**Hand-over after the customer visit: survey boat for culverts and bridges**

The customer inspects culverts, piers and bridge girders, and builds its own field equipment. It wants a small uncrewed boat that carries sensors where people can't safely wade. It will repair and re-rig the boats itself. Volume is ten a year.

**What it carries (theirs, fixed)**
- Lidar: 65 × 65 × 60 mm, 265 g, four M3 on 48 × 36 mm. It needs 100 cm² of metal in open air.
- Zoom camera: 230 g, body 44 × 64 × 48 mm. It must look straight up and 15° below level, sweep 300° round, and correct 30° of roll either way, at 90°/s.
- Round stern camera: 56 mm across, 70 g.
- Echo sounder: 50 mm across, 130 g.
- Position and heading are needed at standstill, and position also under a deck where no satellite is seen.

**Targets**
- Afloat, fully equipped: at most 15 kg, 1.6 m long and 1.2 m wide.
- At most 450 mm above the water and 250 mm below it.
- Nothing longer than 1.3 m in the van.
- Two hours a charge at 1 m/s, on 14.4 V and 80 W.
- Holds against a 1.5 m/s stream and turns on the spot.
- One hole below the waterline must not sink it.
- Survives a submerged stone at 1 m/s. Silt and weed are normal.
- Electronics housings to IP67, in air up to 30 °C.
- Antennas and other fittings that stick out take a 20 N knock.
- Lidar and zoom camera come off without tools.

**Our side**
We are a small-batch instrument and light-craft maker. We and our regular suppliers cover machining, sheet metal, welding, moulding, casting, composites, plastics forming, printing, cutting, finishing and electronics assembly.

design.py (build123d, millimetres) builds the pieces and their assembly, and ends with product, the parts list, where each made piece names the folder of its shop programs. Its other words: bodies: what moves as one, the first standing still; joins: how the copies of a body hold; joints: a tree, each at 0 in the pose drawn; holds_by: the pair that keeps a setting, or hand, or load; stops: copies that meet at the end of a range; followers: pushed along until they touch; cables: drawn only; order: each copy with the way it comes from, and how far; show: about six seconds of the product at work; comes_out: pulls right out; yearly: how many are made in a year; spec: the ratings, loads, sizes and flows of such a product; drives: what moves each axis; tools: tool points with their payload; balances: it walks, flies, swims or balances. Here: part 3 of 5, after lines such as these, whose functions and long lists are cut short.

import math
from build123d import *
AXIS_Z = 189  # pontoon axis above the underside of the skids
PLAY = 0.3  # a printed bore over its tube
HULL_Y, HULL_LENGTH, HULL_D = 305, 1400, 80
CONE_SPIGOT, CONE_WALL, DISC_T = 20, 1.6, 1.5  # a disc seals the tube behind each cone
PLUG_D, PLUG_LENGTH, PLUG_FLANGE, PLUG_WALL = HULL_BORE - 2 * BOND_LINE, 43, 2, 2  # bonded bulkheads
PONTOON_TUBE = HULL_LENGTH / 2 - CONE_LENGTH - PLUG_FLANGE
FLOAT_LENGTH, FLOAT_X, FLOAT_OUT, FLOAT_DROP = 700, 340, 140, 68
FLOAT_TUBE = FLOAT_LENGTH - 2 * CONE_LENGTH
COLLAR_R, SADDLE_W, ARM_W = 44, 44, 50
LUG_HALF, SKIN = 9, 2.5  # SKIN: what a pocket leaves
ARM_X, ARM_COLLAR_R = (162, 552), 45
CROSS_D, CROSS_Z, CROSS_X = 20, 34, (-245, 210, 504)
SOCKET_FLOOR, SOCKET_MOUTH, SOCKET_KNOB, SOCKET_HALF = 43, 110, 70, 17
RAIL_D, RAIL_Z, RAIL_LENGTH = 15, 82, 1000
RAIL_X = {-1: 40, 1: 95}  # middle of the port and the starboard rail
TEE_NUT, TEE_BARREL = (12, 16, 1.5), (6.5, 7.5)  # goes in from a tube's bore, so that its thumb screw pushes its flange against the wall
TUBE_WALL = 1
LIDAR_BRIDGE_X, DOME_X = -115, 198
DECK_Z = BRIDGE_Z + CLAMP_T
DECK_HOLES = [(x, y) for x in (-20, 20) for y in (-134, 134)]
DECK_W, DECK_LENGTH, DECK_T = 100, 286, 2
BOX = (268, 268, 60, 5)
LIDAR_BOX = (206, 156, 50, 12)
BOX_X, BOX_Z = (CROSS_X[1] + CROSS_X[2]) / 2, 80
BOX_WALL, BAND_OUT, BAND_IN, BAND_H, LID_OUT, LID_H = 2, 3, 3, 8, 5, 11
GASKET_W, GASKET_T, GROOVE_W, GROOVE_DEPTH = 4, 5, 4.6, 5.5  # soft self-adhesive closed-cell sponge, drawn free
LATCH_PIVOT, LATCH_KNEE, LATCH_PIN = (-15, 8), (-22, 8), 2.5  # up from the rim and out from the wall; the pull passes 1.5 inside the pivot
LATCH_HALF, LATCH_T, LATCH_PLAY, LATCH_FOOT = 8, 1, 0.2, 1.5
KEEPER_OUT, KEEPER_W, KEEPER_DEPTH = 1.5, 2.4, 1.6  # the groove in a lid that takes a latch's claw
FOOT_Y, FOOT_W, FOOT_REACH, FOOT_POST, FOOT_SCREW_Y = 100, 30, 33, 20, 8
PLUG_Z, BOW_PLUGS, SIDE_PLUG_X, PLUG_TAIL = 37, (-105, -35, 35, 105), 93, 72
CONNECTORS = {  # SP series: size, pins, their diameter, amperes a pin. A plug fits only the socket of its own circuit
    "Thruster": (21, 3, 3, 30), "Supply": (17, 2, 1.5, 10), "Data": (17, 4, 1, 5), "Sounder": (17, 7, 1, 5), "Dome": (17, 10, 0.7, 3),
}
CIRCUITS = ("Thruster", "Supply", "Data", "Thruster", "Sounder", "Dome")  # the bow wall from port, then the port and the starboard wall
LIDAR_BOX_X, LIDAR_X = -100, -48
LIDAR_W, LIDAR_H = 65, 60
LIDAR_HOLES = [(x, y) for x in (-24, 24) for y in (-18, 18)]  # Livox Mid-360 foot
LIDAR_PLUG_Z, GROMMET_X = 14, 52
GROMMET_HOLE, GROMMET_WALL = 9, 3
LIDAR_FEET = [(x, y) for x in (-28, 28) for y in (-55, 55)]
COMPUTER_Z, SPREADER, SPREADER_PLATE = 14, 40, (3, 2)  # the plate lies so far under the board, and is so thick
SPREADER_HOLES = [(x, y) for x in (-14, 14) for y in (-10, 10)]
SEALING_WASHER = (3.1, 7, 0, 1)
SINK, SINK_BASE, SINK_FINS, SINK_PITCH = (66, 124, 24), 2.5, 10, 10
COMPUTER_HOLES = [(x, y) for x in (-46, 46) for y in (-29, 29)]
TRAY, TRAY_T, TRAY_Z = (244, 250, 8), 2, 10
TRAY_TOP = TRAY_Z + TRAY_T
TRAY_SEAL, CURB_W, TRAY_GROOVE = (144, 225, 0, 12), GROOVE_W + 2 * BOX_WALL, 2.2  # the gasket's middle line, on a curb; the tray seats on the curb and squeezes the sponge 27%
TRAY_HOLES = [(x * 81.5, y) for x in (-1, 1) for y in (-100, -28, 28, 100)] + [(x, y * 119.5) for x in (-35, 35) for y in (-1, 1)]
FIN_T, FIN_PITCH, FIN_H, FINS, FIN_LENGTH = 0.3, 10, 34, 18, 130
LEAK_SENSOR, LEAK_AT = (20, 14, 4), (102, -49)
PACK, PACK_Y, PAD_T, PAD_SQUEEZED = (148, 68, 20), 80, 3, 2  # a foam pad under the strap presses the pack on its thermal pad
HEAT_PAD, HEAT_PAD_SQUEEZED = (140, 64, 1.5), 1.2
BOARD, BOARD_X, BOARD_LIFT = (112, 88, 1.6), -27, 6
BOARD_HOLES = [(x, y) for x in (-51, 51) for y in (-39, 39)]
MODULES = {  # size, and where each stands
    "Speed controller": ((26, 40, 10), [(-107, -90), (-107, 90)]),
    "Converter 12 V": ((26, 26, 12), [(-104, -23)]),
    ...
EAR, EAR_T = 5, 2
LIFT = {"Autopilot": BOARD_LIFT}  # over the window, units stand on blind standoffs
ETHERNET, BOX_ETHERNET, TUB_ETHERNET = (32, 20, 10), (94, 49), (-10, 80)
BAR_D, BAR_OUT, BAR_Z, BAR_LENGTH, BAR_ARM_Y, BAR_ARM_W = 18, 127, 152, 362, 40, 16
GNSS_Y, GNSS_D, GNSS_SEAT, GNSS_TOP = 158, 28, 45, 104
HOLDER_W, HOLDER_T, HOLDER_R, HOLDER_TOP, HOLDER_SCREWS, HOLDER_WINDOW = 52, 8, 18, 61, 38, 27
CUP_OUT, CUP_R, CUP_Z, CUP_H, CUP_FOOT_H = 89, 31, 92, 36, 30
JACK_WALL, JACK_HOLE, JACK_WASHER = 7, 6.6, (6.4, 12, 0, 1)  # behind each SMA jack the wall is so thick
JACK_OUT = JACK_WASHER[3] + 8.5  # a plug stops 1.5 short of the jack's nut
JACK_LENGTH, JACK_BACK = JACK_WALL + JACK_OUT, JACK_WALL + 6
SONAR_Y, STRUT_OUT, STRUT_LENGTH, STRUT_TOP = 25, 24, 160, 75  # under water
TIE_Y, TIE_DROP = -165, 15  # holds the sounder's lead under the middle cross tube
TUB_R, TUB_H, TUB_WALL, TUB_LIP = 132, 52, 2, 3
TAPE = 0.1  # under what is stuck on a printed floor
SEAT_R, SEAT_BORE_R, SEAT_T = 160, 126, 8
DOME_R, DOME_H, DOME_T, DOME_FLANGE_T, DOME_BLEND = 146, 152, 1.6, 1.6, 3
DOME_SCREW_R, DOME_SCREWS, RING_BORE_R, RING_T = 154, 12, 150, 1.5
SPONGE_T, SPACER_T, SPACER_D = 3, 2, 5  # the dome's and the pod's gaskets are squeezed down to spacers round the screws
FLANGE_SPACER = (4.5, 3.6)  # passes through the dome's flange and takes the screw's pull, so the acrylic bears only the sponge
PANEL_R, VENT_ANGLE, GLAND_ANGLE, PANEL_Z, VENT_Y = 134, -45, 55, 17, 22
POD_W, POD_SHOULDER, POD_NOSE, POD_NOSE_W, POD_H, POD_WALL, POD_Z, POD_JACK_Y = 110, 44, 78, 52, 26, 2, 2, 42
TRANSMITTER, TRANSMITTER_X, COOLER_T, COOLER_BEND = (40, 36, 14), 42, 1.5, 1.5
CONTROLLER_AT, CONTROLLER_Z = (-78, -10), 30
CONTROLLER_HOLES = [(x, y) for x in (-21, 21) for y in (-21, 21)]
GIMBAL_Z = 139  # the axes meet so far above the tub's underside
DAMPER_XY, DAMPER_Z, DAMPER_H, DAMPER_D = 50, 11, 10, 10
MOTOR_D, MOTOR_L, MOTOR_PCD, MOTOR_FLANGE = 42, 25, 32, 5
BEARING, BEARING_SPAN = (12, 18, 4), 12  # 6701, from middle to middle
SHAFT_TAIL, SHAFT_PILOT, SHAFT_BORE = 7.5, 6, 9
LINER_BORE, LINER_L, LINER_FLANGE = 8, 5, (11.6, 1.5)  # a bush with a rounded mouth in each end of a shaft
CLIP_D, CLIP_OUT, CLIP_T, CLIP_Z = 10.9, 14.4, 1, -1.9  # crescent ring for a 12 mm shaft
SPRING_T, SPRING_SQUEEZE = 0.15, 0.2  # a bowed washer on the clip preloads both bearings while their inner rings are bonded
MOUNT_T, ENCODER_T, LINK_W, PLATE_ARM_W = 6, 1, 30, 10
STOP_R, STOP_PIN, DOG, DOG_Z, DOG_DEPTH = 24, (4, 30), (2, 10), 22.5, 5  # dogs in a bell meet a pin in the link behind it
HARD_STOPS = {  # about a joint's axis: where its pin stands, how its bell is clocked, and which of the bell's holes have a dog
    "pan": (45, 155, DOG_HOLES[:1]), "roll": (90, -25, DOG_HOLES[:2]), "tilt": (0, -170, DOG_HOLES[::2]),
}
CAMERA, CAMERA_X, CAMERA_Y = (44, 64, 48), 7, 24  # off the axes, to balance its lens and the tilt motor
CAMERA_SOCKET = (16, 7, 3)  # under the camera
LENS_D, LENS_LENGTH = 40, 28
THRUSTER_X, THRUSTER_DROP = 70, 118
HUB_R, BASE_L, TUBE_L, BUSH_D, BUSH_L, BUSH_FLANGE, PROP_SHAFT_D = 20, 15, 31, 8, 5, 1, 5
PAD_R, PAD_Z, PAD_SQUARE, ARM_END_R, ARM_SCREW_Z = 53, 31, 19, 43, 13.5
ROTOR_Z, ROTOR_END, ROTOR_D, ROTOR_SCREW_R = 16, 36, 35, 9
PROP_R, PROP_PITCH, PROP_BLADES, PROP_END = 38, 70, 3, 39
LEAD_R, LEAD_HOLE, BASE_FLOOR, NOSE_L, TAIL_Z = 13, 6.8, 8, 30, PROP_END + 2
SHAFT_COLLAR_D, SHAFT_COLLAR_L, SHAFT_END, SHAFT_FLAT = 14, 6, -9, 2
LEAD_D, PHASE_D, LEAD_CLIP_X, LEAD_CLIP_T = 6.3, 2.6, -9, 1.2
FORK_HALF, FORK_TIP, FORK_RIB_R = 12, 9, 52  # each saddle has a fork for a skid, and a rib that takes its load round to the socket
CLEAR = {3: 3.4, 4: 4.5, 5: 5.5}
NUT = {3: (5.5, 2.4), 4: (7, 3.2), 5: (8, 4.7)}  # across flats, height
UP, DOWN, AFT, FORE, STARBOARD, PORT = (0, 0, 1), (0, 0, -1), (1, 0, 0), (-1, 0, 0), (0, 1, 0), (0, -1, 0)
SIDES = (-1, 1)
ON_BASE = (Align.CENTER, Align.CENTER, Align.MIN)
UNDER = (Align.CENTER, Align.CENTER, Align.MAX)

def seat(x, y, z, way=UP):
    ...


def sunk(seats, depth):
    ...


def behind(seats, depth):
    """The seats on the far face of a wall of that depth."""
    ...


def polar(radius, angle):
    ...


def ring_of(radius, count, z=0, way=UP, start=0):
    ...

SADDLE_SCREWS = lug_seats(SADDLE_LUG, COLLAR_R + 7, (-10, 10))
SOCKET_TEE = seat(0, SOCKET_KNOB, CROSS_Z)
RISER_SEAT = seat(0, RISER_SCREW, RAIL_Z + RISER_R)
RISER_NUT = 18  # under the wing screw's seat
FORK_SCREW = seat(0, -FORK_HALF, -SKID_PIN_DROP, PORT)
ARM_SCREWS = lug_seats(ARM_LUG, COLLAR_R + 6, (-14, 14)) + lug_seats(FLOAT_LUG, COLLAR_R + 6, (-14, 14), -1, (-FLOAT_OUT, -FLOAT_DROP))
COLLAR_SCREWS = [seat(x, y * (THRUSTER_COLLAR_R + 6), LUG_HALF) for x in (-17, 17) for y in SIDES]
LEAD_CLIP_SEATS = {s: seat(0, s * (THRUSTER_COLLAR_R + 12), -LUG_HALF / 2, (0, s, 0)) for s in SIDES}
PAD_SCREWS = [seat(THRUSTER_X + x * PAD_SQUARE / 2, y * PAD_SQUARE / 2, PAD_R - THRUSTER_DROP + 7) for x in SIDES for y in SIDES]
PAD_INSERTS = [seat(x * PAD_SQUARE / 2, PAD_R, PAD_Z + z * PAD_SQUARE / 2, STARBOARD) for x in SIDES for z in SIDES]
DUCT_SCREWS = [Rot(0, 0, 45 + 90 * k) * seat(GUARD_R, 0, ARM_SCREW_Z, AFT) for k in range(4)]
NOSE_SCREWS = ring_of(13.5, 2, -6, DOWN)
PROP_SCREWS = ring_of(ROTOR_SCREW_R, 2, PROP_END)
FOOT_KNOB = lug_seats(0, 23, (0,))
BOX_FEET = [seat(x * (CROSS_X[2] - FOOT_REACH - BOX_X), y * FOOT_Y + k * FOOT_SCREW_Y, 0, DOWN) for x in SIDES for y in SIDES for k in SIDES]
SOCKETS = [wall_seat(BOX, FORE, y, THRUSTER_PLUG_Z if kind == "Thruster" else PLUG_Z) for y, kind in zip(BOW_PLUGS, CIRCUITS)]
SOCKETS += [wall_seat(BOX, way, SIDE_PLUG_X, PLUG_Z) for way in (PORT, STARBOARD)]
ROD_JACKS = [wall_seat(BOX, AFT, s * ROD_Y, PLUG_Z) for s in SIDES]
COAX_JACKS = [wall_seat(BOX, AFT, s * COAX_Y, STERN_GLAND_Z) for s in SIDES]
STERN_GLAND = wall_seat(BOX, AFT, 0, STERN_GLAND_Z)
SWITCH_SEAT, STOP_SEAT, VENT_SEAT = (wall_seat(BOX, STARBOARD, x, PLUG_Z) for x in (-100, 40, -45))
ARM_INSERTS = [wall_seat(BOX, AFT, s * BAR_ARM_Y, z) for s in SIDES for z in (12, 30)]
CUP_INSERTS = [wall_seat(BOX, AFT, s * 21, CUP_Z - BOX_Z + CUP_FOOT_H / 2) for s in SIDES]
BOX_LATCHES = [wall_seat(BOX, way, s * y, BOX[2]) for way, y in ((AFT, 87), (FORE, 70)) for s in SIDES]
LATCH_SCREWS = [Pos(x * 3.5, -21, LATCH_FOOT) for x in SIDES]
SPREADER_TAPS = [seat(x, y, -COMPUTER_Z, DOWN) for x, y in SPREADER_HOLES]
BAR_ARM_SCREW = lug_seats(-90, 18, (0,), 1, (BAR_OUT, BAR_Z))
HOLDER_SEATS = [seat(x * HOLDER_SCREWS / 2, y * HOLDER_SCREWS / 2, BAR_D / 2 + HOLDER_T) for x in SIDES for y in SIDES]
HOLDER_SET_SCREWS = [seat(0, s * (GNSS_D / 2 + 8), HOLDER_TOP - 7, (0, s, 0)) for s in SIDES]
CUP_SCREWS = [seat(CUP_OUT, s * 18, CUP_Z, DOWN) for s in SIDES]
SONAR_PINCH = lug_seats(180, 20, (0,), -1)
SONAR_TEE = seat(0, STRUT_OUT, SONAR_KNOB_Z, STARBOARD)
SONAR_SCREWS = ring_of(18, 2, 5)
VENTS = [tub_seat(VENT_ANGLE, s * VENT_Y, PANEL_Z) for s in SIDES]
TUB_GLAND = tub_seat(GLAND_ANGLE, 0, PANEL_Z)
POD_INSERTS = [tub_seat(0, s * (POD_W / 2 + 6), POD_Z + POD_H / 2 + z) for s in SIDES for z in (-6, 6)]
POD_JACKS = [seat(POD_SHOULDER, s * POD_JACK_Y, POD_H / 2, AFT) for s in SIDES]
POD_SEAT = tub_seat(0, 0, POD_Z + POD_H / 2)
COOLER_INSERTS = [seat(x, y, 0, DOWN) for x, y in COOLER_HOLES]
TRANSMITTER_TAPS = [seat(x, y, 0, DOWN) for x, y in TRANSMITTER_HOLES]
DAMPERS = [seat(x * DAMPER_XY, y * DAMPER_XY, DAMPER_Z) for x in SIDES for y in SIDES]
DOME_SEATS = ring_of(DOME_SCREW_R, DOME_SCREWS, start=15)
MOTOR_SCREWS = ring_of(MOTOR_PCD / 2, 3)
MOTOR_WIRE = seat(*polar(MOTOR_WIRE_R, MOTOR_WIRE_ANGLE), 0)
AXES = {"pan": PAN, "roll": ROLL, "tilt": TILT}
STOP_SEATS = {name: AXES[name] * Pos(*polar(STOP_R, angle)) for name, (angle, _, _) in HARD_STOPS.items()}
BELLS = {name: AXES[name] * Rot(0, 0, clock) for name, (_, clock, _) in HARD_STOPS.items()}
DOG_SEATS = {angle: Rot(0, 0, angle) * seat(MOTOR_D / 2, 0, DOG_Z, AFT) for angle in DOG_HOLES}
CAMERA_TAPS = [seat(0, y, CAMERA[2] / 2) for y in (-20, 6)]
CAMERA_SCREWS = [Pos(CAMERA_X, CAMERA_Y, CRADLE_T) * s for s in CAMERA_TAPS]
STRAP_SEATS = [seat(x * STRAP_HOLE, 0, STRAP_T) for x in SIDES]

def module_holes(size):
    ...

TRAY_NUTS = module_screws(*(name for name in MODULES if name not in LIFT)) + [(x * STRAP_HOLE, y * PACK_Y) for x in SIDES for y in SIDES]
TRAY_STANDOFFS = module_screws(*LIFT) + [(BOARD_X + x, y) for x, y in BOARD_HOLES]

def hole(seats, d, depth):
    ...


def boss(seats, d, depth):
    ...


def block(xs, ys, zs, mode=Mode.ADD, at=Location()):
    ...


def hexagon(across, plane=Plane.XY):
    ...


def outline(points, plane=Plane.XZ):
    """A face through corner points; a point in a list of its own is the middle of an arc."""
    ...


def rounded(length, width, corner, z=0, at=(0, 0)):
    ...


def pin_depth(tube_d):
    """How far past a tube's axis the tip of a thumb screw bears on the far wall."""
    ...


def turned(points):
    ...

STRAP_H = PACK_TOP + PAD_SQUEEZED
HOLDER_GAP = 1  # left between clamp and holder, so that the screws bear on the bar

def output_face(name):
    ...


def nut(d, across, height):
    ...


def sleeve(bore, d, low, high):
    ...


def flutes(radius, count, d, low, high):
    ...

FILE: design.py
def clip():
    with BuildPart() as part:
        add(sleeve(CLIP_D, CLIP_OUT, 0, CLIP_T))
        block((0, CLIP_OUT), (0.4 - CLIP_D / 2, CLIP_D / 2 - 0.4), (0, CLIP_T), Mode.SUBTRACT)
    return part.part


def dowel(d, length):
    return turned([(0, 0), (0.4 * d, 0), (d / 2, 0.1 * d), (d / 2, length - 0.1 * d), (0.4 * d, length), (0, length)])


def bowed_washer():
    """Its rim lies on z = 0 at both ends of y; it is drawn a little into the ring that its crown presses."""
    rim, crown = CLIP_OUT / 2, SPRING_SQUEEZE - CLIP_Z - CLIP_T
    with BuildPart() as part:
        extrude(outline([(-rim, 0), [(0, crown - SPRING_T)], (rim, 0), (rim, SPRING_T), [(0, crown)], (-rim, SPRING_T)], Plane.YZ), rim + 1, both=True)
        add(sleeve(BEARING[0] + 0.2, 2 * rim - 0.02, -1, crown + 1), mode=Mode.INTERSECT)
    return part.part


def shaft_liner():
    """Its flange lies on z = 0."""
    bore, shank, rim, lip = LINER_BORE / 2, SHAFT_BORE / 2, LINER_FLANGE[0] / 2, LINER_FLANGE[1]
    round_y, round_z = polar(lip, 135)
    return turned([(bore + 0.2, -LINER_L), (shank, -LINER_L), (shank, 0), (rim, 0), (rim, lip), (bore + lip, lip), [(bore + lip + round_y, round_z)], (bore, 0), (bore, 1 - LINER_L)])


def gland():
    with BuildPart() as part:
        revolve(outline([(3.1, -8), (6, -8), (6, 5.5), (8.35, 5.5), (8.35, 16), (6, 22), (3.1, 22)]), Axis.Z)
        add(nut(6.2, 15, 3.5))
    return part.part


# ---------------------------------------------------------------- bought units
def tube_plug(d):
    grip = d / 2 - TUBE_WALL + 0.25
    return turned([(grip - 2, 0), (grip - 2, -10), (grip - 0.8, -10), (grip, -8.5), (grip, 0), (d / 2, 0), (d / 2, 1), (d / 2 - 1, 2), (0, 2), (0, 0)])


def cable_tie():
    """Round a cross tube along y, with an eye for a lead that crosses under it."""
    with BuildPart() as part:
        add(seat(0, 0, 0, STARBOARD) * sleeve(CROSS_D, CROSS_D + 3, -2.4, 2.4))
        add(seat(0, 0, -TIE_DROP, AFT) * sleeve(6.2, 9, -2.4, 2.4))
    return part.part


def vent():
    return turned([(0, -8), (6, -8), (6, 0), (10, 0), (10, 5), (8.5, 6.5), (0, 6.5)])


def lead_clip():
    """A P-clip: its tab lies on z = 0, and its loop runs along y."""
    height = LEAD_D / 2 + LEAD_CLIP_T
    with BuildPart() as part:
        block((0, -LEAD_CLIP_X + 4), (-4, 4), (0, 2 * LEAD_CLIP_T), at=Pos(LEAD_CLIP_X))
        boss([seat(LEAD_CLIP_X, 4, height, STARBOARD)], 2 * height, 8)
        hole([seat(LEAD_CLIP_X, 4, height, STARBOARD)], LEAD_D, 8)
        hole([seat(0, 0, 2 * LEAD_CLIP_T)], 3.2, 2 * LEAD_CLIP_T)
    return part.part


def phase_way(phase):
    """From the end of a thruster's sheath to its stator."""
    x, y = polar(1.5, 120 * phase - 90)
    return Vector(x, LEAD_R + y, BASE_FLOOR), Vector(3.2 * phase, LEAD_R - 2.5, ROTOR_Z)


def potting():
    """Fills the thruster's base: it seals the end of the sheath, and takes the lead's pull off the windings."""
    with BuildPart() as part:
        add(sleeve(15, 2 * HUB_R - 6, BASE_FLOOR, BASE_L - 1))
        for start, end in map(phase_way, (-1, 0, 1)):
            hole([Plane(end, z_dir=end - start).location], PHASE_D + 0.1, (end - start).length + 2)
    return part.part


def contacts(kind):
    size, pins, _, _ = CONNECTORS[kind]
    return ring_of(size / 4, pins, 15, start=90 + 180 / pins)


def socket(kind):
    """The live side, with sunk contacts and a key."""
    size, _, pin_d, _ = CONNECTORS[kind]
    r = size / 2
    with BuildPart() as part:
        revolve(outline([(0, -13), (r, -13), (r, 0), (r + 3.5, 0), (r + 3.5, 3), (r + 1.5, 3), (r + 1.5, 25), (r - 2, 25), (r - 2, 14), (0, 14)]), Axis.Z)
        block((-0.8, 0.8), (r - 3, r - 1), (14, 25))
        hole(contacts(kind), pin_d + 0.2, 7)
    return part.part


def plug_body(kind):
    size, _, pin_d, _ = CONNECTORS[kind]
    r = size / 2
    with BuildPart() as part:
        revolve(outline([(0, 15), (r - 2.1, 15), (r - 2.1, 25), (r + 1, 25), (r + 1, 28), (r - 0.5, 28), (r - 0.5, 34), (r + 1, 34), (r + 1, 48), (r - 0.5, 48), (r - 0.5, 60),
                         (5, 62), (5, PLUG_TAIL), (0, PLUG_TAIL)]), Axis.Z)
        block((-1, 1), (r - 3.2, r), (15, 25), Mode.SUBTRACT)
        boss(contacts(kind), pin_d, 6)
    return part.part


def plug_ring(kind):
    r = CONNECTORS[kind][0] / 2
    with BuildPart() as part:
        revolve(outline([(r + 1.5, 16), (r + 3.5, 16), (r + 4.5, 17), (r + 4.5, 32), (r + 3.5, 33), (r - 0.5, 33), (r - 0.5, 28), (r + 1.5, 28)]), Axis.Z)
        flutes(r + 5.3, 10, 3, 19, 33)
    return part.part


def plug_nut(kind):
    r = CONNECTORS[kind][0] / 2
    with BuildPart() as part:
        revolve(outline([(r - 0.5, 48), (r + 3.5, 48), (r + 3.5, 60), (r, 68), (5, 68), (5, 62), (r - 0.5, 60)]), Axis.Z)
        flutes(r + 4.3, 8, 3, 48, 62)
    return part.part


def dust_cap(size):
    r = size / 2
    return turned([(r + 1.5, -20), (r + 3.5, -20), (r + 3.5, -5), (r - 0.5, -2), (2, -2), (2, 0), (0, 0), (0, -5), (r + 1.5, -7)])


SMA_D = 6.35


def sma_jack():
    """From inside a wall: its shoulder is z = 0."""
    with BuildPart() as part:
        boss([seat(0, 0, JACK_LENGTH)], SMA_D, JACK_LENGTH)
        extrude(hexagon(11), -2)
        boss([seat(0, 0, 0)], 4, 6)
    return part.part


def sma_plug(elbow=False):
    """Screws on a jack or stub that ends at z = 0; its lead leaves along z, or toward -x from an elbow."""
    with BuildPart() as part:
        extrude(hexagon(8, Plane.XY.offset(-5)), 8)
        boss([seat(0, 0, 14)], 6, 11)
        if elbow:
            boss([seat(0, 0, GNSS_SEAT - 7 - HOLDER_WINDOW, AFT)], 4, 10)
        hole([seat(0, 0, 0)], SMA_D, 5)
    return part.part


def elbow_antenna(out, profile):
    """Screws on a jack along z; its rod stands along y."""
    with BuildPart() as part:
        revolve(outline([(SMA_D / 2, 3.5), (4.8, 3.5), (4.8, out), (0, out), (0, 8.5), (SMA_D / 2, 8.5)]), Axis.Z)
        add(seat(0, 0, out, STARBOARD) * turned([(0, -7), *profile, (0, profile[-1][1])]))
    return part.part


def rod_antenna():
    return elbow_antenna(27, [(6, -7), (6, 40), (5, 146), (4, 148)])


def long_antenna():
    return elbow_antenna(20, [(5, -7), (5, 30), (6.5, 45), (5.5, 100), (2, 163)])


def short_antenna():
    return elbow_antenna(20, [(5, -7), (6, 25), (5, 45), (2.5, 76)])


def gnss_antenna():
    return turned([(0, GNSS_SEAT - 7), (SMA_D / 2, GNSS_SEAT - 7), (SMA_D / 2, GNSS_SEAT), (GNSS_D / 2, GNSS_SEAT), (GNSS_D / 2, GNSS_TOP - 2), (GNSS_D / 2 - 2, GNSS_TOP), (0, GNSS_TOP)])


def panel_switch(cap_d, cap_h):
    return turned([(0, -19), (6.5, -19), (6.5, -12), (8, -12), (8, 0), (9.5, 0), (9.5, 2), (6, 2), (6, cap_h - 4), (cap_d / 2, cap_h - 4), (cap_d / 2, cap_h - 1), (cap_d / 2 - 2, cap_h), (0, cap_h)])


# A toggle latch lies on a wall at z = 0, with y up from the box's rim.
LEVER_X = LATCH_HALF + LATCH_PLAY + LATCH_T
HOOK_HALF = LEVER_X + LATCH_PLAY + LATCH_T
LATCH_PIVOT_SEAT, LATCH_KNEE_SEAT = seat(LEVER_X, *LATCH_PIVOT, AFT), seat(HOOK_HALF, *LATCH_KNEE, AFT)


def cheeks(profile, outside):
    for x in SIDES:
        extrude(outline(profile, Plane.YZ.offset(x * (outside - LATCH_T / 2))), LATCH_T / 2, both=True)


def latch_base():
    y, z = LATCH_PIVOT
    with BuildPart() as part:
        block((-LATCH_HALF, LATCH_HALF), (y - 12, y + 3), (0, LATCH_FOOT))
        block((-LEVER_X, LEVER_X), (y - 12, y - 9), (0, LATCH_FOOT))  # the shut lever rests here, past centre
        cheeks([(y - 3, 0), (y + 3, 0), (y + 3, z), [(y, z + 3)], (y - 3, z)], LATCH_HALF)
        boss([LATCH_PIVOT_SEAT], LATCH_PIN, 2 * LEVER_X)
        hole(LATCH_SCREWS, 3.2, LATCH_FOOT)
    return part.part


def latch_lever():
    y, z = LATCH_PIVOT
    top, tail = z + 3.5, y - 23
    with BuildPart() as part:
        cheeks([(y, top), [(y + 3.5, z)], (y, z - 3.5), (y - 7, z - 3.5), (y - 10, LATCH_FOOT), (y - 12, LATCH_FOOT), (y - 14, z - 2), (tail, top - 2), (tail, top)], LEVER_X)
        block((-LEVER_X, LEVER_X), (tail, y - 10), (top - LATCH_T, top))
        boss([LATCH_KNEE_SEAT] + behind([LATCH_KNEE_SEAT], 2 * HOOK_HALF), LATCH_PIN, 2 * LATCH_T)
        hole([LATCH_PIVOT_SEAT], LATCH_PIN + 0.1, 2 * LEVER_X)
    return part.part

def latch_hook():
    y, z = LATCH_KNEE
    inner, over, claw = LID_OUT + 0.4, LID_H + LATCH_PLAY, KEEPER_OUT - LATCH_T / 2
    outer, top, tip = inner + LATCH_T, over + LATCH_T, LID_H - KEEPER_DEPTH + 0.05  # the gasket lifts the lid's keeper against the tip
    with BuildPart() as part:
        cheeks([(y, inner), [(y - z + inner, z)], (y, 2 * z - inner), (top, outer + 1), (top, inner)], HOOK_HALF)
        extrude(outline([(2, inner), (over, inner), (over, claw + LATCH_T), (tip, claw + LATCH_T), (tip, claw), (top, claw), (top, outer), (2, outer)], Plane.YZ), HOOK_HALF, both=True)
        hole([LATCH_KNEE_SEAT], LATCH_PIN + 0.1, 2 * HOOK_HALF)
    return part.part


LIDAR_BODY_H, LIDAR_WINDOW_R = 40, 22


def lidar_body():
    with BuildPart() as part:
        loft([rounded(LIDAR_W, LIDAR_W, 4), rounded(LIDAR_W, LIDAR_W, 4, 27), rounded(LIDAR_W - 12, LIDAR_W - 12, 8, 34)], ruled=True)
        boss([seat(0, 0, LIDAR_BODY_H)], 2 * LIDAR_WINDOW_R + 6, 8)
        for turn in (0, 90, 180):  # cooling fins on three sides
            for k in range(-4, 5):
                block((6 * k - 1.7, 6 * k + 1.7), (LIDAR_W / 2 - 6, LIDAR_W / 2), (7, 35), Mode.SUBTRACT, Rot(0, 0, turn))
        boss([seat(LIDAR_W / 2 + 14, 0, LIDAR_PLUG_Z, AFT)], 12, 15)
        hole([seat(x, y, 0, DOWN) for x, y in LIDAR_HOLES], 3, 5.5)
    return part.part


def lidar_window():
    return turned([(0, LIDAR_BODY_H), (LIDAR_WINDOW_R, LIDAR_BODY_H), [(15.5, LIDAR_H - 5.5)], (0, LIDAR_H)])


def lidar_plug():
    return turned([(6, -8), (7.5, -8), (7.5, 6), (6.5, 7), (6.5, 24), (4, 36), (0, 36), (0, 0), (6, 0)])


def grommet():
    """Its waist is 0.6 over the hole, which squeezes it onto the cable."""
    return turned([(2.25, 1.5), (6, 1.5), (6.5, 0), (4.8, 0), (4.8, -GROMMET_WALL), (5.4, -GROMMET_WALL), (4.2, -GROMMET_WALL - 1.5), (2.25, -GROMMET_WALL - 1.5)])


def computer():
    """The board stands on its heat spreader, whose foot has four blind threads; its sockets face aft."""
    gap, plate = SPREADER_PLATE
    with BuildPart() as part:
        extrude(rounded(100, 79, 3), 1.6)
        extrude(rounded(100, 79, 3, -gap), -plate)
        boss([seat(x, y, 0) for x, y in COMPUTER_HOLES], 5, gap)
        extrude(rounded(SPREADER, SPREADER, 1), -COMPUTER_Z)
        block((-35, 25), (-24, 24), (1.6, 6))
        block((36, 50), (-24, 24), (1.6, 15))
        hole(SPREADER_TAPS, 3, 7)
    return part.part


def heat_sink():
    """A flanged extrusion whose fins hang down, fore and aft."""
    length, width, height = SINK
    with BuildPart() as part:
        Box(length, width, SINK_BASE, align=UNDER)
        with GridLocations(0, SINK_PITCH, 1, SINK_FINS):
            Box(length, 1, height, align=UNDER)
        hole([seat(x, y, 0) for x, y in LIDAR_FEET], CLEAR[4], SINK_BASE)
        hole([seat(x, y, 0) for x, y in SPREADER_HOLES], SEALING_WASHER[1] + 1, SINK_BASE)
    return part.part


def folded_fins():
    """A strip folded to and fro; its upper crests are bonded to the tray with thermally conductive epoxy."""
    with BuildPart() as part:
        with BuildSketch(Plane.XZ):
            with Locations(*[(k * FIN_PITCH, FIN_H / 2) for k in range(FINS)]):
                Rectangle(FIN_T, FIN_H)
            with Locations(*[((k + 0.5) * FIN_PITCH, FIN_T / 2 if k % 2 else FIN_H - FIN_T / 2) for k in range(FINS - 1)]):
                Rectangle(FIN_PITCH, FIN_T)
        extrude(amount=FIN_LENGTH, dir=STARBOARD)
    return part.part


def heat_pad():
    with BuildPart() as part:
        Box(*HEAT_PAD, align=ON_BASE)
    return part.part


def module(size):
    """A cased unit with two screw ears and a row of sockets at each end of its top."""
    length, width, height = size
    with BuildPart() as part:
        extrude(rounded(length, width, 2), height)
        extrude(rounded(12, width + 2 * EAR + 8, 4), EAR_T)
        for x in SIDES:
            block((x * (length / 2 - 2), x * (length / 2 - 7)), (3 - width / 2, width / 2 - 3), (height - 1, height), Mode.SUBTRACT)
        hole([seat(x, y, EAR_T) for x, y in module_holes(size)], CLEAR[3], EAR_T)
    return part.part


def battery_pack():
    length, width, height = PACK
    with BuildPart() as part:
        with BuildSketch(Plane.XZ):
            with Locations((0, height / 2)):
                Rectangle(length - height, height - 3)
                with GridLocations((length - height) / 7, 0, 8, 1):
                    Circle(height / 2)
        extrude(amount=width / 2, both=True)
        chamfer(part.edges().group_by(Axis.Y)[0] + part.edges().group_by(Axis.Y)[-1], 0.5)
    return part.part


def slab(length, width, height):
    with BuildPart() as part:
        extrude(rounded(length, width, min(length, width) / 5), height)
    return part.part


def video_transmitter():
    with BuildPart() as part:
        add(slab(*TRANSMITTER))
        hole(TRANSMITTER_TAPS, 3, 7)
    return part.part


def gimbal_controller():
    with BuildPart() as part:
        extrude(rounded(50, 50, 3), 1.6)
        block((-6, 6), (-6, 6), (1.6, 3.2))
        for turn in (0, 90, 180, 270):
            block((16, 23), (-14, 14), (1.6, 8), at=Rot(0, 0, turn))
        hole([seat(x, y, 1.6) for x, y in CONTROLLER_HOLES], 3.2, 1.6)
    return part.part


def stern_camera():
    with BuildPart() as part:
        revolve(outline([(0, 0), (CUP_R - 3, 0), (CUP_R - 3, CUP_H - 4), (CUP_R - 9, CUP_H - 2), [(12, CUP_H + 5)], (0, CUP_H + 8)]), Axis.Z)
        hole([seat(0, s.position.Y, 0, DOWN) for s in CUP_SCREWS], 3, 6)
    return part.part


def echo_sounder():
    with BuildPart() as part:
        revolve(outline([(0, 0), (25, 0), (25, -32), (22, -35), (0, -35)]), Axis.Z)
        hole(sunk(SONAR_SCREWS, 5), 3, 7)
    return part.part


def camera():
    length, width, height = CAMERA
    with BuildPart() as part:
        Box(length, width - 1, height)
        fillet(part.edges().filter_by(Axis.Y), 5)
        barrel = [(0, 0), (LENS_D / 2 + 1, 0), (LENS_D / 2 + 1, 6), (LENS_D / 2, 7), (LENS_D / 2, LENS_LENGTH), (LENS_D / 2 - 3, LENS_LENGTH), (LENS_D / 2 - 5, LENS_LENGTH - 3), (0, LENS_LENGTH - 1)]
        add(seat(-length / 2, 0, 0, FORE) * turned(barrel))
        extrude(rounded(*CAMERA_SOCKET[:2], 1, -height / 2, (0, 12 - width / 2)), -CAMERA_SOCKET[2])
        hole(CAMERA_TAPS, 3, 7)
    return part.part


def stator(bore, d, low, high, teeth):
    """A wound stator: a hub, and teeth with their coils."""
    with BuildPart() as part:
        add(sleeve(bore, d, low, high))
        for k in range(teeth):
            block((bore / 2 + 2.5, d / 2), (-0.5, 0.5), (low, high), Mode.SUBTRACT, Rot(0, 0, 360 * (k + 0.5) / teeth))
    return part.part


def thruster_rotor():
    """The magnet bell with its shaft, which has a flat for the collar's screw."""
    web, shaft = TUBE_L + BUSH_FLANGE + 0.1, PROP_SHAFT_D / 2
    with BuildPart() as part:
        revolve(outline([(14, ROTOR_Z), (ROTOR_D / 2, ROTOR_Z), (ROTOR_D / 2, ROTOR_END), (0, ROTOR_END), (0, SHAFT_END), (shaft - 0.3, SHAFT_END), (shaft, SHAFT_END + 0.3),
                         (shaft, web), (14, web)]), Axis.Z)
        block((SHAFT_FLAT, PROP_SHAFT_D), (-shaft, shaft), (SHAFT_END, -BUSH_FLANGE - 1), Mode.SUBTRACT)
        hole(sunk(PROP_SCREWS, PROP_END - ROTOR_END), 3, 5)
    return part.part


def encoder():
    with BuildPart() as part:
        add(sleeve(BEARING[0] + 1, MOTOR_D - 2, -ENCODER_T, 0))
        block((-14, -9), (-4, 4), (-ENCODER_T - 3, -ENCODER_T))
        hole(MOTOR_SCREWS + [MOTOR_WIRE], CLEAR[3], ENCODER_T)
    return part.part


def damper():
    return turned([(0, -5), (1.5, -5), (1.5, 0), (DAMPER_D / 2, 0), [(DAMPER_D / 2 - 0.8, DAMPER_H / 2)], (DAMPER_D / 2, DAMPER_H), (1.5, DAMPER_H), (1.5, DAMPER_H - 5), (0, DAMPER_H - 5)])


# ---------------------------------------------------------------- where every copy sits, in the order of assembly
# Screws that enter metal threads get a drop of a thread locker that is safe on plastics; the seals under sockets, switches, glands and vents come with them.
PLACES, JOINS = {}, []
BODIES = {name: [] for name in ("hull", "port bow section", "starboard bow section", "port propeller", "starboard propeller", "pan link", "roll link", "camera link")}
SIDE_NAME = {-1: "port", 1: "starboard"}


def world(place, way):
    return tuple(round(v, 6) for v in (Location((0, 0, 0), place.orientation) * Pos(*way)).position)


def copy(piece, place, body="hull"):
    PLACES.setdefault(piece, []).append(place)
    BODIES.setdefault(body, []).append(name := f"{piece}-{len(PLACES[piece])}")
    return name


def put(steps, piece, place, way=UP, travel=30, body="hull", join=None):
    """One copy, which comes from `way` in its own frame; join is the copy that holds it, and how."""
    name = copy(piece, place, body)
    steps.append({"put": [name], "from": world(place, way), "travel": travel} if steps else {"put": [name]})
    if join:
        JOINS.append([name, *join])
    return name


def put_all(steps, piece, frame, seats, way=UP, travel=30, body="hull", join=None):
    """Copies on several seats; those that come the same way share a step."""
    names = []
    for s in seats:
        names.append(put(steps, piece, frame * s, way, travel, body, join))
        if len(names) > 1 and steps[-1]["from"] == steps[-2].get("from"):
            steps[-2]["put"] += steps[-1]["put"]
            steps.pop()
    return names


def put_group(steps, name, inner, way=UP, travel=100):
    steps += [{"group": name, "steps": inner}, {"put": ["@" + name], "from": way, "travel": travel} if steps else {"put": ["@" + name]}]


def inserts(steps, size, frame, seats, host):
    return put_all(steps, f"Insert M{size}", frame, seats, travel=8, join=(host, "press"))


def with_inserts(steps, piece, place, size, seats, way=UP, travel=30):
    inner = []
    name = put(inner, piece, place)
    inserts(inner, size, place, seats, name)
    put_group(steps, name, inner, world(place, way), travel)
    return name


def tee(steps, wall, tube_d, way, host):
    """A tee nut is passed along a tube's bore from `way`, and drawn into its pocket with a screw."""
    name = copy("Tee nut M5", wall * Pos(0, 0, tube_d / 2 + PLAY))
    steps.append({"put": [name], "path": [world(wall, (0, 0, -tube_d / 2 - TEE_NUT[2])), world(wall, (0, way * 55, 0))]})
    JOINS.append([name, host, "press"])


def pinch(steps, frame, seats, screw="Screw M4x20", size=4):
    """A nut in its pocket and its screw; 0.2 N m is enough for a collar."""
    put_all(steps, "Lock nut M4" if size == 4 else "Nut M5", frame, sunk(behind(seats, 2 * LUG_HALF), NUT[size][1]), travel=6)
    return put_all(steps, screw, frame, seats, travel=26)


def sealed_screws(steps, frame, seats):
    """Through an outer wall of metal into blind threads."""
    put_all(steps, "Sealing washer", frame, seats)
    put_all(steps, "Screw M3x8", frame, sunk(seats, -SEALING_WASHER[3]))


def from_inside(steps, piece, place, way, inward, up):
    """A copy that is lowered into an open box and then pushed against its wall."""
    steps.append({"put": [copy(piece, place)], "path": [tuple(inward * v for v in world(place, way)), up]})


def through_wall(steps, piece, lock_nut, place, length):
    put(steps, piece, place, travel=length + 2)
    from_inside(steps, lock_nut, behind([place], BOX_WALL)[0], UP, length, (0, 0, 70))


def jack(steps, place, way_out=(0, 0, 70)):
    from_inside(steps, "Antenna jack", place * Pos(0, 0, -JACK_WALL), DOWN, JACK_LENGTH + 2, way_out)
    put(steps, "Jack washer", place, travel=10)
    put(steps, "Jack nut", place * Pos(0, 0, JACK_WASHER[3]), travel=10)


def on_hull(x, side):
    """On a pontoon's axis, with +y inboard."""
    return Pos(x, side * HULL_Y, AXIS_Z) * Rot(0, 0, 90 + 90 * side)


def sealed_tube(steps, piece, place, length, plug=None, body="hull"):
    """A tube along the z of its place, with a cone that a disc shuts bonded into its far end, and the same or a plug into its near end."""
    name = put(steps, piece, place, body=body)
    if plug:
        put(steps, plug, place * Pos(0, 0, -PLUG_FLANGE), DOWN, 50, body, (name, "glue"))
    for end in [place * Pos(0, 0, length)] + ([] if plug else [place * Rot(180, 0, 0)]):
        inner = []
        cone = put(inner, "Nose cone", end, body=body, join=(name, "glue"))
        put(inner, "Sealing disc", end * Pos(0, 0, -CONE_SPIGOT - DISC_T), DOWN, 5, body, (cone, "glue"))
        put_group(steps, cone, inner, world(end, UP), 30)
    return name


def plug_ends(steps, piece, name, d, length):
    """Shuts both ends of the tube that was put last."""
    place = PLACES[piece][-1]
    put_all(steps, f"Tube plug {d}", place, [seat(0, 0, 0, DOWN), seat(0, 0, length)], travel=12, join=(name, "press"))


def thruster_place(side):
    return Pos(0, side * HULL_Y, AXIS_Z) * seat(THRUSTER_X - PAD_Z, 0, -THRUSTER_DROP, AFT)


def lead_clip_place(side):
    """On the inboard lug of a thruster's saddle."""
    return Pos(0, side * HULL_Y, AXIS_Z) * LEAD_CLIP_SEATS[-side]


DRIVES, SECTIONS, STOPS, LATCHES = {}, {}, [], {}


def thruster(side):
    steps, place, body = [], thruster_place(side), f"{SIDE_NAME[side]} propeller"
    base = put(steps, "Thruster base", place)
    put_all(steps, "Bush", place, [Location(), seat(0, 0, TUBE_L, DOWN)], DOWN, 8, join=(base, "press"))
    coil = put(steps, "Thruster stator", place, join=(base, "glue"))
    steps.append({"put": [copy("Potting", place)], "in_place": "poured"})
    JOINS.append([steps[-1]["put"][0], base, "glue"])
    bell = put(steps, "Thruster rotor", place, travel=50, body=body)
    collar = place * Pos(0, 0, -BUSH_FLANGE - 0.1) * Rot(180, 0, 0)
    put(steps, "Shaft collar", collar, travel=12, body=body)
    put(steps, "Set screw M3x4", collar * seat(SHAFT_FLAT + 4, 0, SHAFT_COLLAR_L / 2, AFT), travel=8, body=body)
    put(steps, f"{SIDE_NAME[side].capitalize()} propeller", place, body=body)
    put_all(steps, "Countersunk screw M3x6", place, PROP_SCREWS, travel=10, body=body)
    put(steps, "Thruster nose", place, DOWN, 15)
    put_all(steps, "Tapping screw 13", place, NOSE_SCREWS)
    with_inserts(steps, "Duct", place, 3, PAD_INSERTS, travel=50)
    put(steps, "Weed guard", place, DOWN, 60)
    put_all(steps, "Tapping screw 16", place, DUCT_SCREWS, travel=20)
    hull = Pos(0, side * HULL_Y, AXIS_Z)
    put(steps, "Thruster saddle", hull)
    put_all(steps, "Screw M3x12", hull, PAD_SCREWS)
    put(steps, "Lead clip", lead_clip_place(side), travel=12)
    put(steps, "Tapping screw 9.5", lead_clip_place(side) * Pos(0, 0, 2 * LEAD_CLIP_T), travel=12)
    DRIVES[body] = [coil, bell]
    return steps


def pontoon(side):
    """One pontoon with its saddles, its float and its thruster; gives its steps and its rail saddles."""
    steps, bow, outrigger, name = [], [], [], SIDE_NAME[side]
    axis = Pos(0, side * HULL_Y, AXIS_Z)
    stern_tube = sealed_tube(steps, "Pontoon tube", axis * seat(PLUG_FLANGE, 0, 0, AFT), PONTOON_TUBE, "Spigot")
    bow_tube = sealed_tube(bow, "Pontoon tube", axis * seat(-PLUG_FLANGE, 0, 0, FORE), PONTOON_TUBE, "Bulkhead", f"{name} bow section")
    put_group(steps, f"{name} bow section", bow, FORE, 50)
    collars = {}
    for x in sorted(CROSS_X + ARM_X):
        inner, place = [], on_hull(x, side)
        piece = "Float arm" if x in ARM_X else "Middle saddle" if x == CROSS_X[1] else "Rail saddle"
        collars[x] = put(inner, piece, place, join=(stern_tube, "clamp") if x > 0 else None)
        way, travel = AFT if x > 0 else FORE, HULL_LENGTH / 2 + ARM_W - abs(x)
        if x in ARM_X:
            steps.append({**inner[0], "from": way, "travel": travel})
            continue
        tee(inner, place * SOCKET_TEE, CROSS_D, 1, collars[x])
        if piece == "Rail saddle":
            put(inner, "Block nut M5", place * RISER_SEAT * Pos(0, 0, -RISER_NUT), STARBOARD, 16)
        put_group(steps, collars[x], inner, way, travel)
    float_tube = sealed_tube(outrigger, "Float tube", axis * seat(FLOAT_X - FLOAT_TUBE / 2, side * FLOAT_OUT, -FLOAT_DROP, AFT), FLOAT_TUBE)
    put_group(steps, f"{name} float", outrigger, AFT, FLOAT_LENGTH)
    for x in ARM_X:
        JOINS.append([collars[x], float_tube, "clamp"])
        pinch(steps, on_hull(x, side), ARM_SCREWS)
    put_group(steps, f"{name} thruster", thruster(side), DOWN, 50)
    SECTIONS[side] = [put(steps, "Thruster cap", axis, travel=50, join=(stern_tube, "clamp")), bow_tube]
    pinch(steps, axis, COLLAR_SCREWS)
    return steps, [collars[x] for x in CROSS_X[::2]]


def cross_tube_clamp(x, y, outward):
    """On a cross tube, with x along the tube and +y fore (-1) or aft (1)."""
    return Pos(x, y, AXIS_Z + CROSS_Z) * Rot(0, 0, -90 * outward)


FEET = [cross_tube_clamp(x, s * FOOT_Y, outward) for x, outward in zip(CROSS_X[1:], SIDES) for s in SIDES]
SONAR_CLAMP = cross_tube_clamp(CROSS_X[0], SONAR_Y, 1)
SONAR = Pos(CROSS_X[0] + STRUT_OUT, SONAR_Y, AXIS_Z + STRUT_TOP - STRUT_LENGTH - 5)
MAIN_BOX = Pos(BOX_X, 0, AXIS_Z + BOX_Z)
STERN = Pos(BOX_X + BOX[0] / 2, 0, AXIS_Z)
LIDAR_CASE = Pos(LIDAR_BOX_X, 0, AXIS_Z + DECK_Z + DECK_T)
LIDAR_LID = LIDAR_CASE * Pos(0, 0, LIDAR_BOX[2])
LIDAR = LIDAR_LID * Pos(LIDAR_X, 0, LID_H)
TUB = Pos(DOME_X, 0, AXIS_Z + DECK_Z)
POD = TUB * Pos(PANEL_R + SPACER_T, 0, POD_Z)
GIMBAL = TUB * Pos(0, 0, GIMBAL_Z) * Rot(0, 0, 180)  # half round, so that the gap between the pan's stops lies ahead, toward the lidar
HOLDERS = [STERN * Pos(BAR_OUT, s * GNSS_Y, BAR_Z) for s in SIDES]
CAPS = {17: Vector(BOX_X + SIDE_PLUG_X, -BOX[1] / 2 - 54, AXIS_Z + 66), 21: Vector(CROSS_X[1] - 14, BOW_PLUGS[0] - 14, AXIS_Z + 16)}  # dust caps hang from both port plugs


def frame():
    steps, port_saddles = pontoon(-1)
    far, starboard_saddles = pontoon(1)
    tubes = [put(steps, "Cross tube", seat(x, SOCKET_FLOOR - HULL_Y, AXIS_Z + CROSS_Z, STARBOARD), travel=75) for x in CROSS_X]
    for k, place in enumerate(FEET):
        put(steps, "Box foot", place, (1 if k < 2 else -1, 0, 0), HULL_Y - place.position.Y, join=(tubes[1 + k // 2], "clamp"))
        pinch(steps, place, FOOT_KNOB, "Knob M5x20", 5)
    inner = []
    clamp = put(inner, "Sonar clamp", SONAR_CLAMP, join=(tubes[0], "clamp"))
    tee(inner, SONAR_CLAMP * SONAR_TEE, RAIL_D, -1, clamp)
    put_group(steps, clamp, inner, world(SONAR_CLAMP, FORE), HULL_Y)
    pinch(steps, SONAR_CLAMP, SONAR_PINCH)
    put_group(steps, "starboard pontoon", far, STARBOARD, 80)
    steps.append({"put": [copy("Cable tie", Pos(CROSS_X[1], TIE_Y, AXIS_Z + CROSS_Z))], "in_place": "tied"})
    JOINS.append(["Cable tie-1", tubes[1], "tie"])
    rails = {}
    for side, saddles in zip(SIDES, (port_saddles, starboard_saddles)):
        put(steps, "Skid", Pos(0, side * HULL_Y, AXIS_Z), DOWN, 150)
        for x in CROSS_X[:2]:
            put(steps, "Screw M4x30", on_hull(x, side) * FORK_SCREW, travel=32)
            put(steps, "Lock nut M4", on_hull(x, side) * behind([FORK_SCREW], 2 * FORK_HALF)[0], travel=8)
        for x in CROSS_X:  # the saddles are loose until now: the cross tube aligns each with its fellow
            put(steps, "Knob M5x30", on_hull(x, side) * seat(0, SOCKET_KNOB, CROSS_Z - pin_depth(CROSS_D) + 30), travel=32)
            pinch(steps, on_hull(x, side), SADDLE_SCREWS)
        rails[side] = put(steps, "Rail", seat(RAIL_X[side] - RAIL_LENGTH / 2, side * HULL_Y, AXIS_Z + RAIL_Z, AFT), travel=RAIL_LENGTH + 20)
        plug_ends(steps, "Rail", rails[side], RAIL_D, RAIL_LENGTH)
        for x, name in zip(CROSS_X[::2], saddles):
            put(steps, "Wing screw", on_hull(x, side) * RISER_SEAT)
            JOINS.append([name, rails[side], "clamp"])
    return steps, rails


def close_box(steps, kind, box, place, latches, lid_steps=None):
    rim = place * Pos(0, 0, box[2])
    put(steps, f"{kind} gasket", rim * Pos(0, 0, -GROOVE_DEPTH), join=(f"{kind} box-1", "glue"))
    if lid_steps:
        put_group(steps, f"{kind} lid", lid_steps, UP, 30)
    else:
        put(steps, f"{kind} lid", rim)
    for k, s in enumerate(latches, 1):
        name = f"{kind.lower()} latch {k}"
        parts = [copy("Latch base", place * s), copy("Latch lever", place * s, f"{name} lever"), copy("Latch hook", place * s, f"{name} hook")]
        steps.append({"put": parts, "path": [world(place * s, (0, 1.6, 0.65)), world(place * s, (0, 0, 15))]})
        put_all(steps, "Tapping screw 9.5", place * s, LATCH_SCREWS, travel=15)
        LATCHES[name] = place * s, [parts[2], f"{kind} lid-1"]


def main_box():
    steps, at = [], MAIN_BOX
    box = put(steps, "Main box", at)
    inserts(steps, 4, at, BOX_FEET, box)
    inserts(steps, 3, at, [seat(x, y, TRAY_Z) for x, y in TRAY_HOLES] + ARM_INSERTS + CUP_INSERTS, box)
    put(steps, "Leak sensor", at * Pos(*LEAK_AT, BOX_WALL + TAPE), travel=70, join=(box, "glue"))
    put(steps, "Tray gasket", at * Pos(0, 0, TRAY_Z - TRAY_GROOVE), travel=60, join=(box, "glue"))
    sheet, under = [], at * Pos(0, 0, TRAY_Z)
    tray = put(sheet, "Tray", under)
    put_all(sheet, "Clinch nut M3", under, [seat(x, y, 0, DOWN) for x, y in TRAY_NUTS], travel=5, join=(tray, "press"))
    put_all(sheet, "Blind standoff", under, [seat(x, y, 0) for x, y in TRAY_STANDOFFS], DOWN, 10, join=(tray, "press"))  # with a wicking sealant
    put(sheet, "Tray fins", under * Rot(0, 0, 90) * Pos(-(FINS - 1) * FIN_PITCH / 2, -FIN_LENGTH / 2, -FIN_H), DOWN, 10, join=(tray, "glue"))
    put_group(steps, "tray", sheet, UP, 100)
    put_all(steps, "Button screw M3x8", at, [seat(x, y, TRAY_TOP) for x, y in TRAY_HOLES], travel=60)
    for s, kind in zip(SOCKETS, CIRCUITS):
        through_wall(steps, f"{kind} socket", f"Socket nut M{CONNECTORS[kind][0]}", at * s, 13)
    for s in ROD_JACKS + COAX_JACKS:
        jack(steps, at * s)
    through_wall(steps, "Gland", "Lock nut M12", at * STERN_GLAND, 8)
    through_wall(steps, "Vent", "Lock nut M12", at * VENT_SEAT, 8)
    through_wall(steps, "Stop button", "Lock nut M16", at * STOP_SEAT, 19)
    for piece, (size, places) in MODULES.items():
        for x, y in places:
            place = at * Pos(x, y, TRAY_TOP + LIFT.get(piece, 0))  # speed controllers and converters lie on thermal paste
            put(steps, piece, place, travel=60)
            put_all(steps, "Button screw M3x6", place, [seat(u, v, EAR_T) for u, v in module_holes(size)], travel=60)
    put(steps, "Ethernet switch", at * Pos(*BOX_ETHERNET, TRAY_TOP), travel=60, join=(tray, "glue"))
    through_wall(steps, "Main switch", "Lock nut M16", at * SWITCH_SEAT, 19)
    board = at * Pos(BOARD_X, 0, TRAY_TOP + BOARD_LIFT)
    put(steps, "Power board", board, travel=60)
    put_all(steps, "Button screw M3x6", board, [seat(x, y, BOARD[2]) for x, y in BOARD_HOLES], travel=60)
    for s in SIDES:
        place = at * Pos(0, s * PACK_Y, TRAY_TOP)
        put(steps, "Thermal pad", place, travel=60, join=(tray, "glue"))
        put(steps, "Battery pack", place * Pos(0, 0, HEAT_PAD_SQUEEZED), travel=60)
        padded = []
        strap = put(padded, "Battery strap", place)
        put(padded, "Battery pad", place * Pos(0, 0, STRAP_H - PAD_T), DOWN, join=(strap, "glue"))
        put_group(steps, strap, padded, UP, 60)
        put_all(steps, "Button screw M3x6", place, STRAP_SEATS, travel=60)
    close_box(steps, "Main", BOX, at, BOX_LATCHES)
    for s in sunk(ROD_JACKS, -JACK_WASHER[3]):
        put(steps, "Rod antenna", at * s, travel=10)
    put_all(steps, "Straight plug", at, sunk(COAX_JACKS, -JACK_OUT), travel=8)
    put(steps, "Camera bracket", STERN, AFT)
    put_all(steps, "Screw M3x10", at, sunk(CUP_INSERTS, -5), travel=12)
    put(steps, "Stern camera", STERN * Pos(CUP_OUT, 0, CUP_Z + 4), travel=40)
    put_all(steps, "Button screw M3x8", STERN, CUP_SCREWS)
    arms = [STERN * Pos(0, s * BAR_ARM_Y, 0) * Rot(0, 0, -90) for s in SIDES]
    names = put_all(steps, "Antenna arm", Location(), arms, STARBOARD)
    put_all(steps, "Screw M3x10", at, sunk(ARM_INSERTS, -5), travel=26)
    bar = put(steps, "Antenna bar", STERN * seat(BAR_OUT, -BAR_LENGTH / 2, BAR_Z, STARBOARD), travel=BAR_LENGTH)
    plug_ends(steps, "Antenna bar", bar, BAR_D, BAR_LENGTH)
    for place, name in zip(arms, names):
        JOINS.append([name, bar, "clamp"])
        pinch(steps, place, BAR_ARM_SCREW)
    for place in HOLDERS:
        JOINS.append([with_inserts(steps, "Antenna clamp", place, 3, sunk(HOLDER_SEATS, HOLDER_T + HOLDER_GAP), DOWN), bar, "clamp"])
        with_inserts(steps, "Antenna holder", place, 3, HOLDER_SET_SCREWS)
        put_all(steps, "Screw M3x14", place, HOLDER_SEATS)
        antenna = []  # its lead is passed through the holder's slot, and screwed on first
        put(antenna, "Satellite antenna", place)
        put(antenna, "Elbow plug", place * seat(0, 0, GNSS_SEAT - 7, DOWN), travel=8)
        put_group(steps, f"satellite antenna {len(PLACES['Satellite antenna'])}", antenna, UP, 40)
        put_all(steps, "Set screw M3x8", place, HOLDER_SET_SCREWS, travel=10)
    return steps


def sonar():
    steps = []
    holder = put(steps, "Sonar holder", SONAR)
    strut = put(steps, "Sonar strut", SONAR * Pos(0, 0, 5), join=(holder, "glue"))
    put(steps, f"Tube plug {RAIL_D}", SONAR * Pos(0, 0, 5 + STRUT_LENGTH), travel=12, join=(strut, "press"))
    put(steps, "Echo sounder", SONAR, DOWN)
    put_all(steps, "Screw M3x10", SONAR, SONAR_SCREWS, travel=15)
    return steps


CARRIERS = {"pan": "Gimbal plate", "roll": "Pan yoke", "tilt": "Roll arm"}

def gimbal_motor(steps, name, fixed, moving):
    """Builds one joint aside, and screws it to the link that carries it."""
    motor, rotor, place, clocked = [], [], GIMBAL * AXES[name], GIMBAL * BELLS[name]
    base, inner_rings = put(motor, "Motor base", place, body=fixed), []
    for z in (BEARING_SPAN, 0):
        rings = [copy("Bearing outer ring", place * Pos(0, 0, z), fixed), copy("Bearing inner ring", place * Pos(0, 0, z), moving)]
        motor.append({"put": rings, "from": world(place, DOWN), "travel": 20})
        JOINS.append([rings[0], base, "press"])
        inner_rings.append(rings[1])
        if z:
            put(motor, "Bearing spacer", place * Pos(0, 0, BEARING[2]), DOWN, 15, fixed)
    put(motor, "Lead sleeve", place * MOTOR_WIRE, DOWN, 8, fixed, (base, "glue"))  # it lines the holes in base, link and encoder board
    coil = put(motor, "Gimbal stator", place, body=fixed, join=(base, "glue"))
    bell = put(rotor, "Motor bell", clocked, body=moving)
    shaft = put(rotor, "Motor shaft", place, DOWN, body=moving, join=(bell, "press"))
    magnets = put(rotor, "Gimbal rotor", place, DOWN, body=moving, join=(bell, "glue"))
    pin_angle, clock, dog_holes = HARD_STOPS[name]
    dogs = put_all(rotor, "Dog", clocked, sunk([DOG_SEATS[angle] for angle in dog_holes], DOG_DEPTH), travel=8, body=moving, join=(bell, "press"))
    JOINS.extend([ring, shaft, "glue"] for ring in inner_rings)  # retaining compound; no force goes through the balls
    put_group(motor, f"{moving} rotor", rotor, world(place, UP), 30)
    put(motor, "Preload washer", place * Pos(0, 0, CLIP_Z + CLIP_T), DOWN, 8, moving)
    put(motor, "Clip", place * Pos(0, 0, CLIP_Z), FORE, 15, moving, (shaft, "snap"))
    put(motor, "Encoder magnet", place, DOWN, 8, moving, (shaft, "glue"))
    put_all(motor, "Shaft liner", place, [seat(0, 0, -SHAFT_TAIL, DOWN), seat(0, 0, MOTOR_L + SHAFT_PILOT)], travel=8, body=moving, join=(shaft, "press"))
    pin = put(steps, "Stop pin", GIMBAL * STOP_SEATS[name] * Pos(0, 0, -MOUNT_T), travel=10, body=fixed, join=(f"{CARRIERS[name]}-1", "press"))
    put_group(steps, f"{moving} motor", motor, world(place, UP), 30)
    put(steps, "Encoder board", place * Pos(0, 0, -MOUNT_T), DOWN, 10, fixed)
    put_all(steps, "Button screw M3x12", place, behind(MOTOR_SCREWS, MOUNT_T + ENCODER_T), travel=15, body=fixed)
    DRIVES[moving] = [coil, magnets]
    touch = math.degrees(math.asin((STOP_PIN[0] + DOG[0]) / 2 / STOP_R))
    for way in SIDES:
        swing, dog = min(((way * (pin_angle - clock - angle)) % 360, dog) for angle, dog in zip(dog_holes, dogs))
        STOPS.append({"joint": name, "at": way * round(swing - touch, 1), "between": [dog, pin]})


def gimbal():
    steps = []
    put(steps, "Gimbal plate", GIMBAL)
    for name, fixed, moving, link in (("pan", "hull", "pan link", "Pan yoke"), ("roll", "pan link", "roll link", "Roll arm"), ("tilt", "roll link", "camera link", "Camera cradle")):
        gimbal_motor(steps, name, fixed, moving)
        put(steps, link, GIMBAL, world(AXES[name], UP), 10, moving)
        put_all(steps, "Countersunk screw M3x10", GIMBAL * output_face(name), MOTOR_SCREWS, travel=12, body=moving)
    put(steps, "Camera", GIMBAL * Pos(CAMERA_X, CAMERA_Y, 0), FORE, 60, "camera link")
    put_all(steps, "Button screw M3x12", GIMBAL, CAMERA_SCREWS, travel=14, body="camera link")
    return steps


def dome_unit():
    steps, pod = [], []
    tub = put(steps, "Dome tub", TUB)
    inserts(steps, 4, TUB, [seat(x, y, 0, DOWN) for x, y in DECK_HOLES], tub)
    inserts(steps, 3, TUB, DAMPERS + POD_INSERTS, tub)
    for s in VENTS:
        through_wall(steps, "Vent", "Lock nut M12", TUB * s, 24)
    through_wall(steps, "Gland", "Lock nut M12", TUB * TUB_GLAND, 24)
    put(steps, "Grommet", TUB * POD_SEAT, travel=8, join=(tub, "snap"))
    put(steps, "Ethernet switch", TUB * Pos(*TUB_ETHERNET, TUB_WALL + TAPE), travel=70, join=(tub, "glue"))
    top = TUB * Pos(0, 0, TUB_H + SEAT_T)
    JOINS.append([with_inserts(steps, "Dome seat", top, 3, DOME_SEATS), tub, "glue"])
    board = TUB * Pos(*CONTROLLER_AT, CONTROLLER_Z)
    put(steps, "Gimbal controller", board, travel=40)
    put_all(steps, "Tapping screw 9.5", board, [seat(x, y, 1.6) for x, y in CONTROLLER_HOLES], travel=40)
    put(steps, "Desiccant", TUB * Rot(0, 0, -28) * Pos(104, 0, TUB_WALL + TAPE), travel=70, join=(tub, "glue"))
    put_all(steps, "Damper", TUB, DAMPERS, travel=60)
    put_group(steps, "gimbal", gimbal(), UP, 70)
    put_all(steps, "Button screw M3x10", TUB, sunk(DAMPERS, -DAMPER_H - MOUNT_T), travel=14)
    case = put(pod, "Radio pod", POD)
    for s in POD_JACKS:
        jack(pod, POD * s, (-30, 0, 0))
    inserts(pod, 3, POD, COOLER_INSERTS, case)
    plate, cooler = POD * Pos(0, 0, -SPACER_T - COOLER_T), []
    put(cooler, "Pod cooler", plate)
    put(cooler, "Video transmitter", plate * Pos(TRANSMITTER_X, 0, COOLER_T))  # on thermal paste
    sealed_screws(cooler, plate * Pos(TRANSMITTER_X, 0, 0), TRANSMITTER_TAPS)
    put(pod, "Cooler gasket", POD * Pos(0, 0, -SPONGE_T), DOWN, 10)
    put_all(pod, "Gasket spacer", POD, COOLER_INSERTS, travel=10)
    put_group(pod, "transmitter on its cooler", cooler, DOWN, 20)
    put_all(pod, "Button screw M3x8", plate, COOLER_INSERTS, travel=10)
    put(steps, "Pod gasket", TUB * POD_SEAT, travel=20)
    put_all(steps, "Gasket spacer", TUB, POD_INSERTS, travel=10)
    put_group(steps, "radio pod", pod, AFT, 60)
    put_all(steps, "Screw M3x12", TUB, sunk(POD_INSERTS, -SPACER_T - 5), travel=14)
    put(steps, "Dome gasket", top, travel=120)
    put_all(steps, "Flange spacer", top, DOME_SEATS, travel=10)
    flange = top * Pos(0, 0, FLANGE_SPACER[1] - DOME_FLANGE_T)
    put(steps, "Dome", flange, travel=120)
    put(steps, "Clamp ring", flange * Pos(0, 0, DOME_FLANGE_T), travel=160)
    put_all(steps, "Button screw M3x10", flange * Pos(0, 0, DOME_FLANGE_T + RING_T), DOME_SEATS, travel=14)
    for s, antenna in zip(sunk(POD_JACKS, -JACK_WASHER[3]), ("Short antenna", "Long antenna")):
        put(steps, antenna, POD * s, travel=10)
    return steps
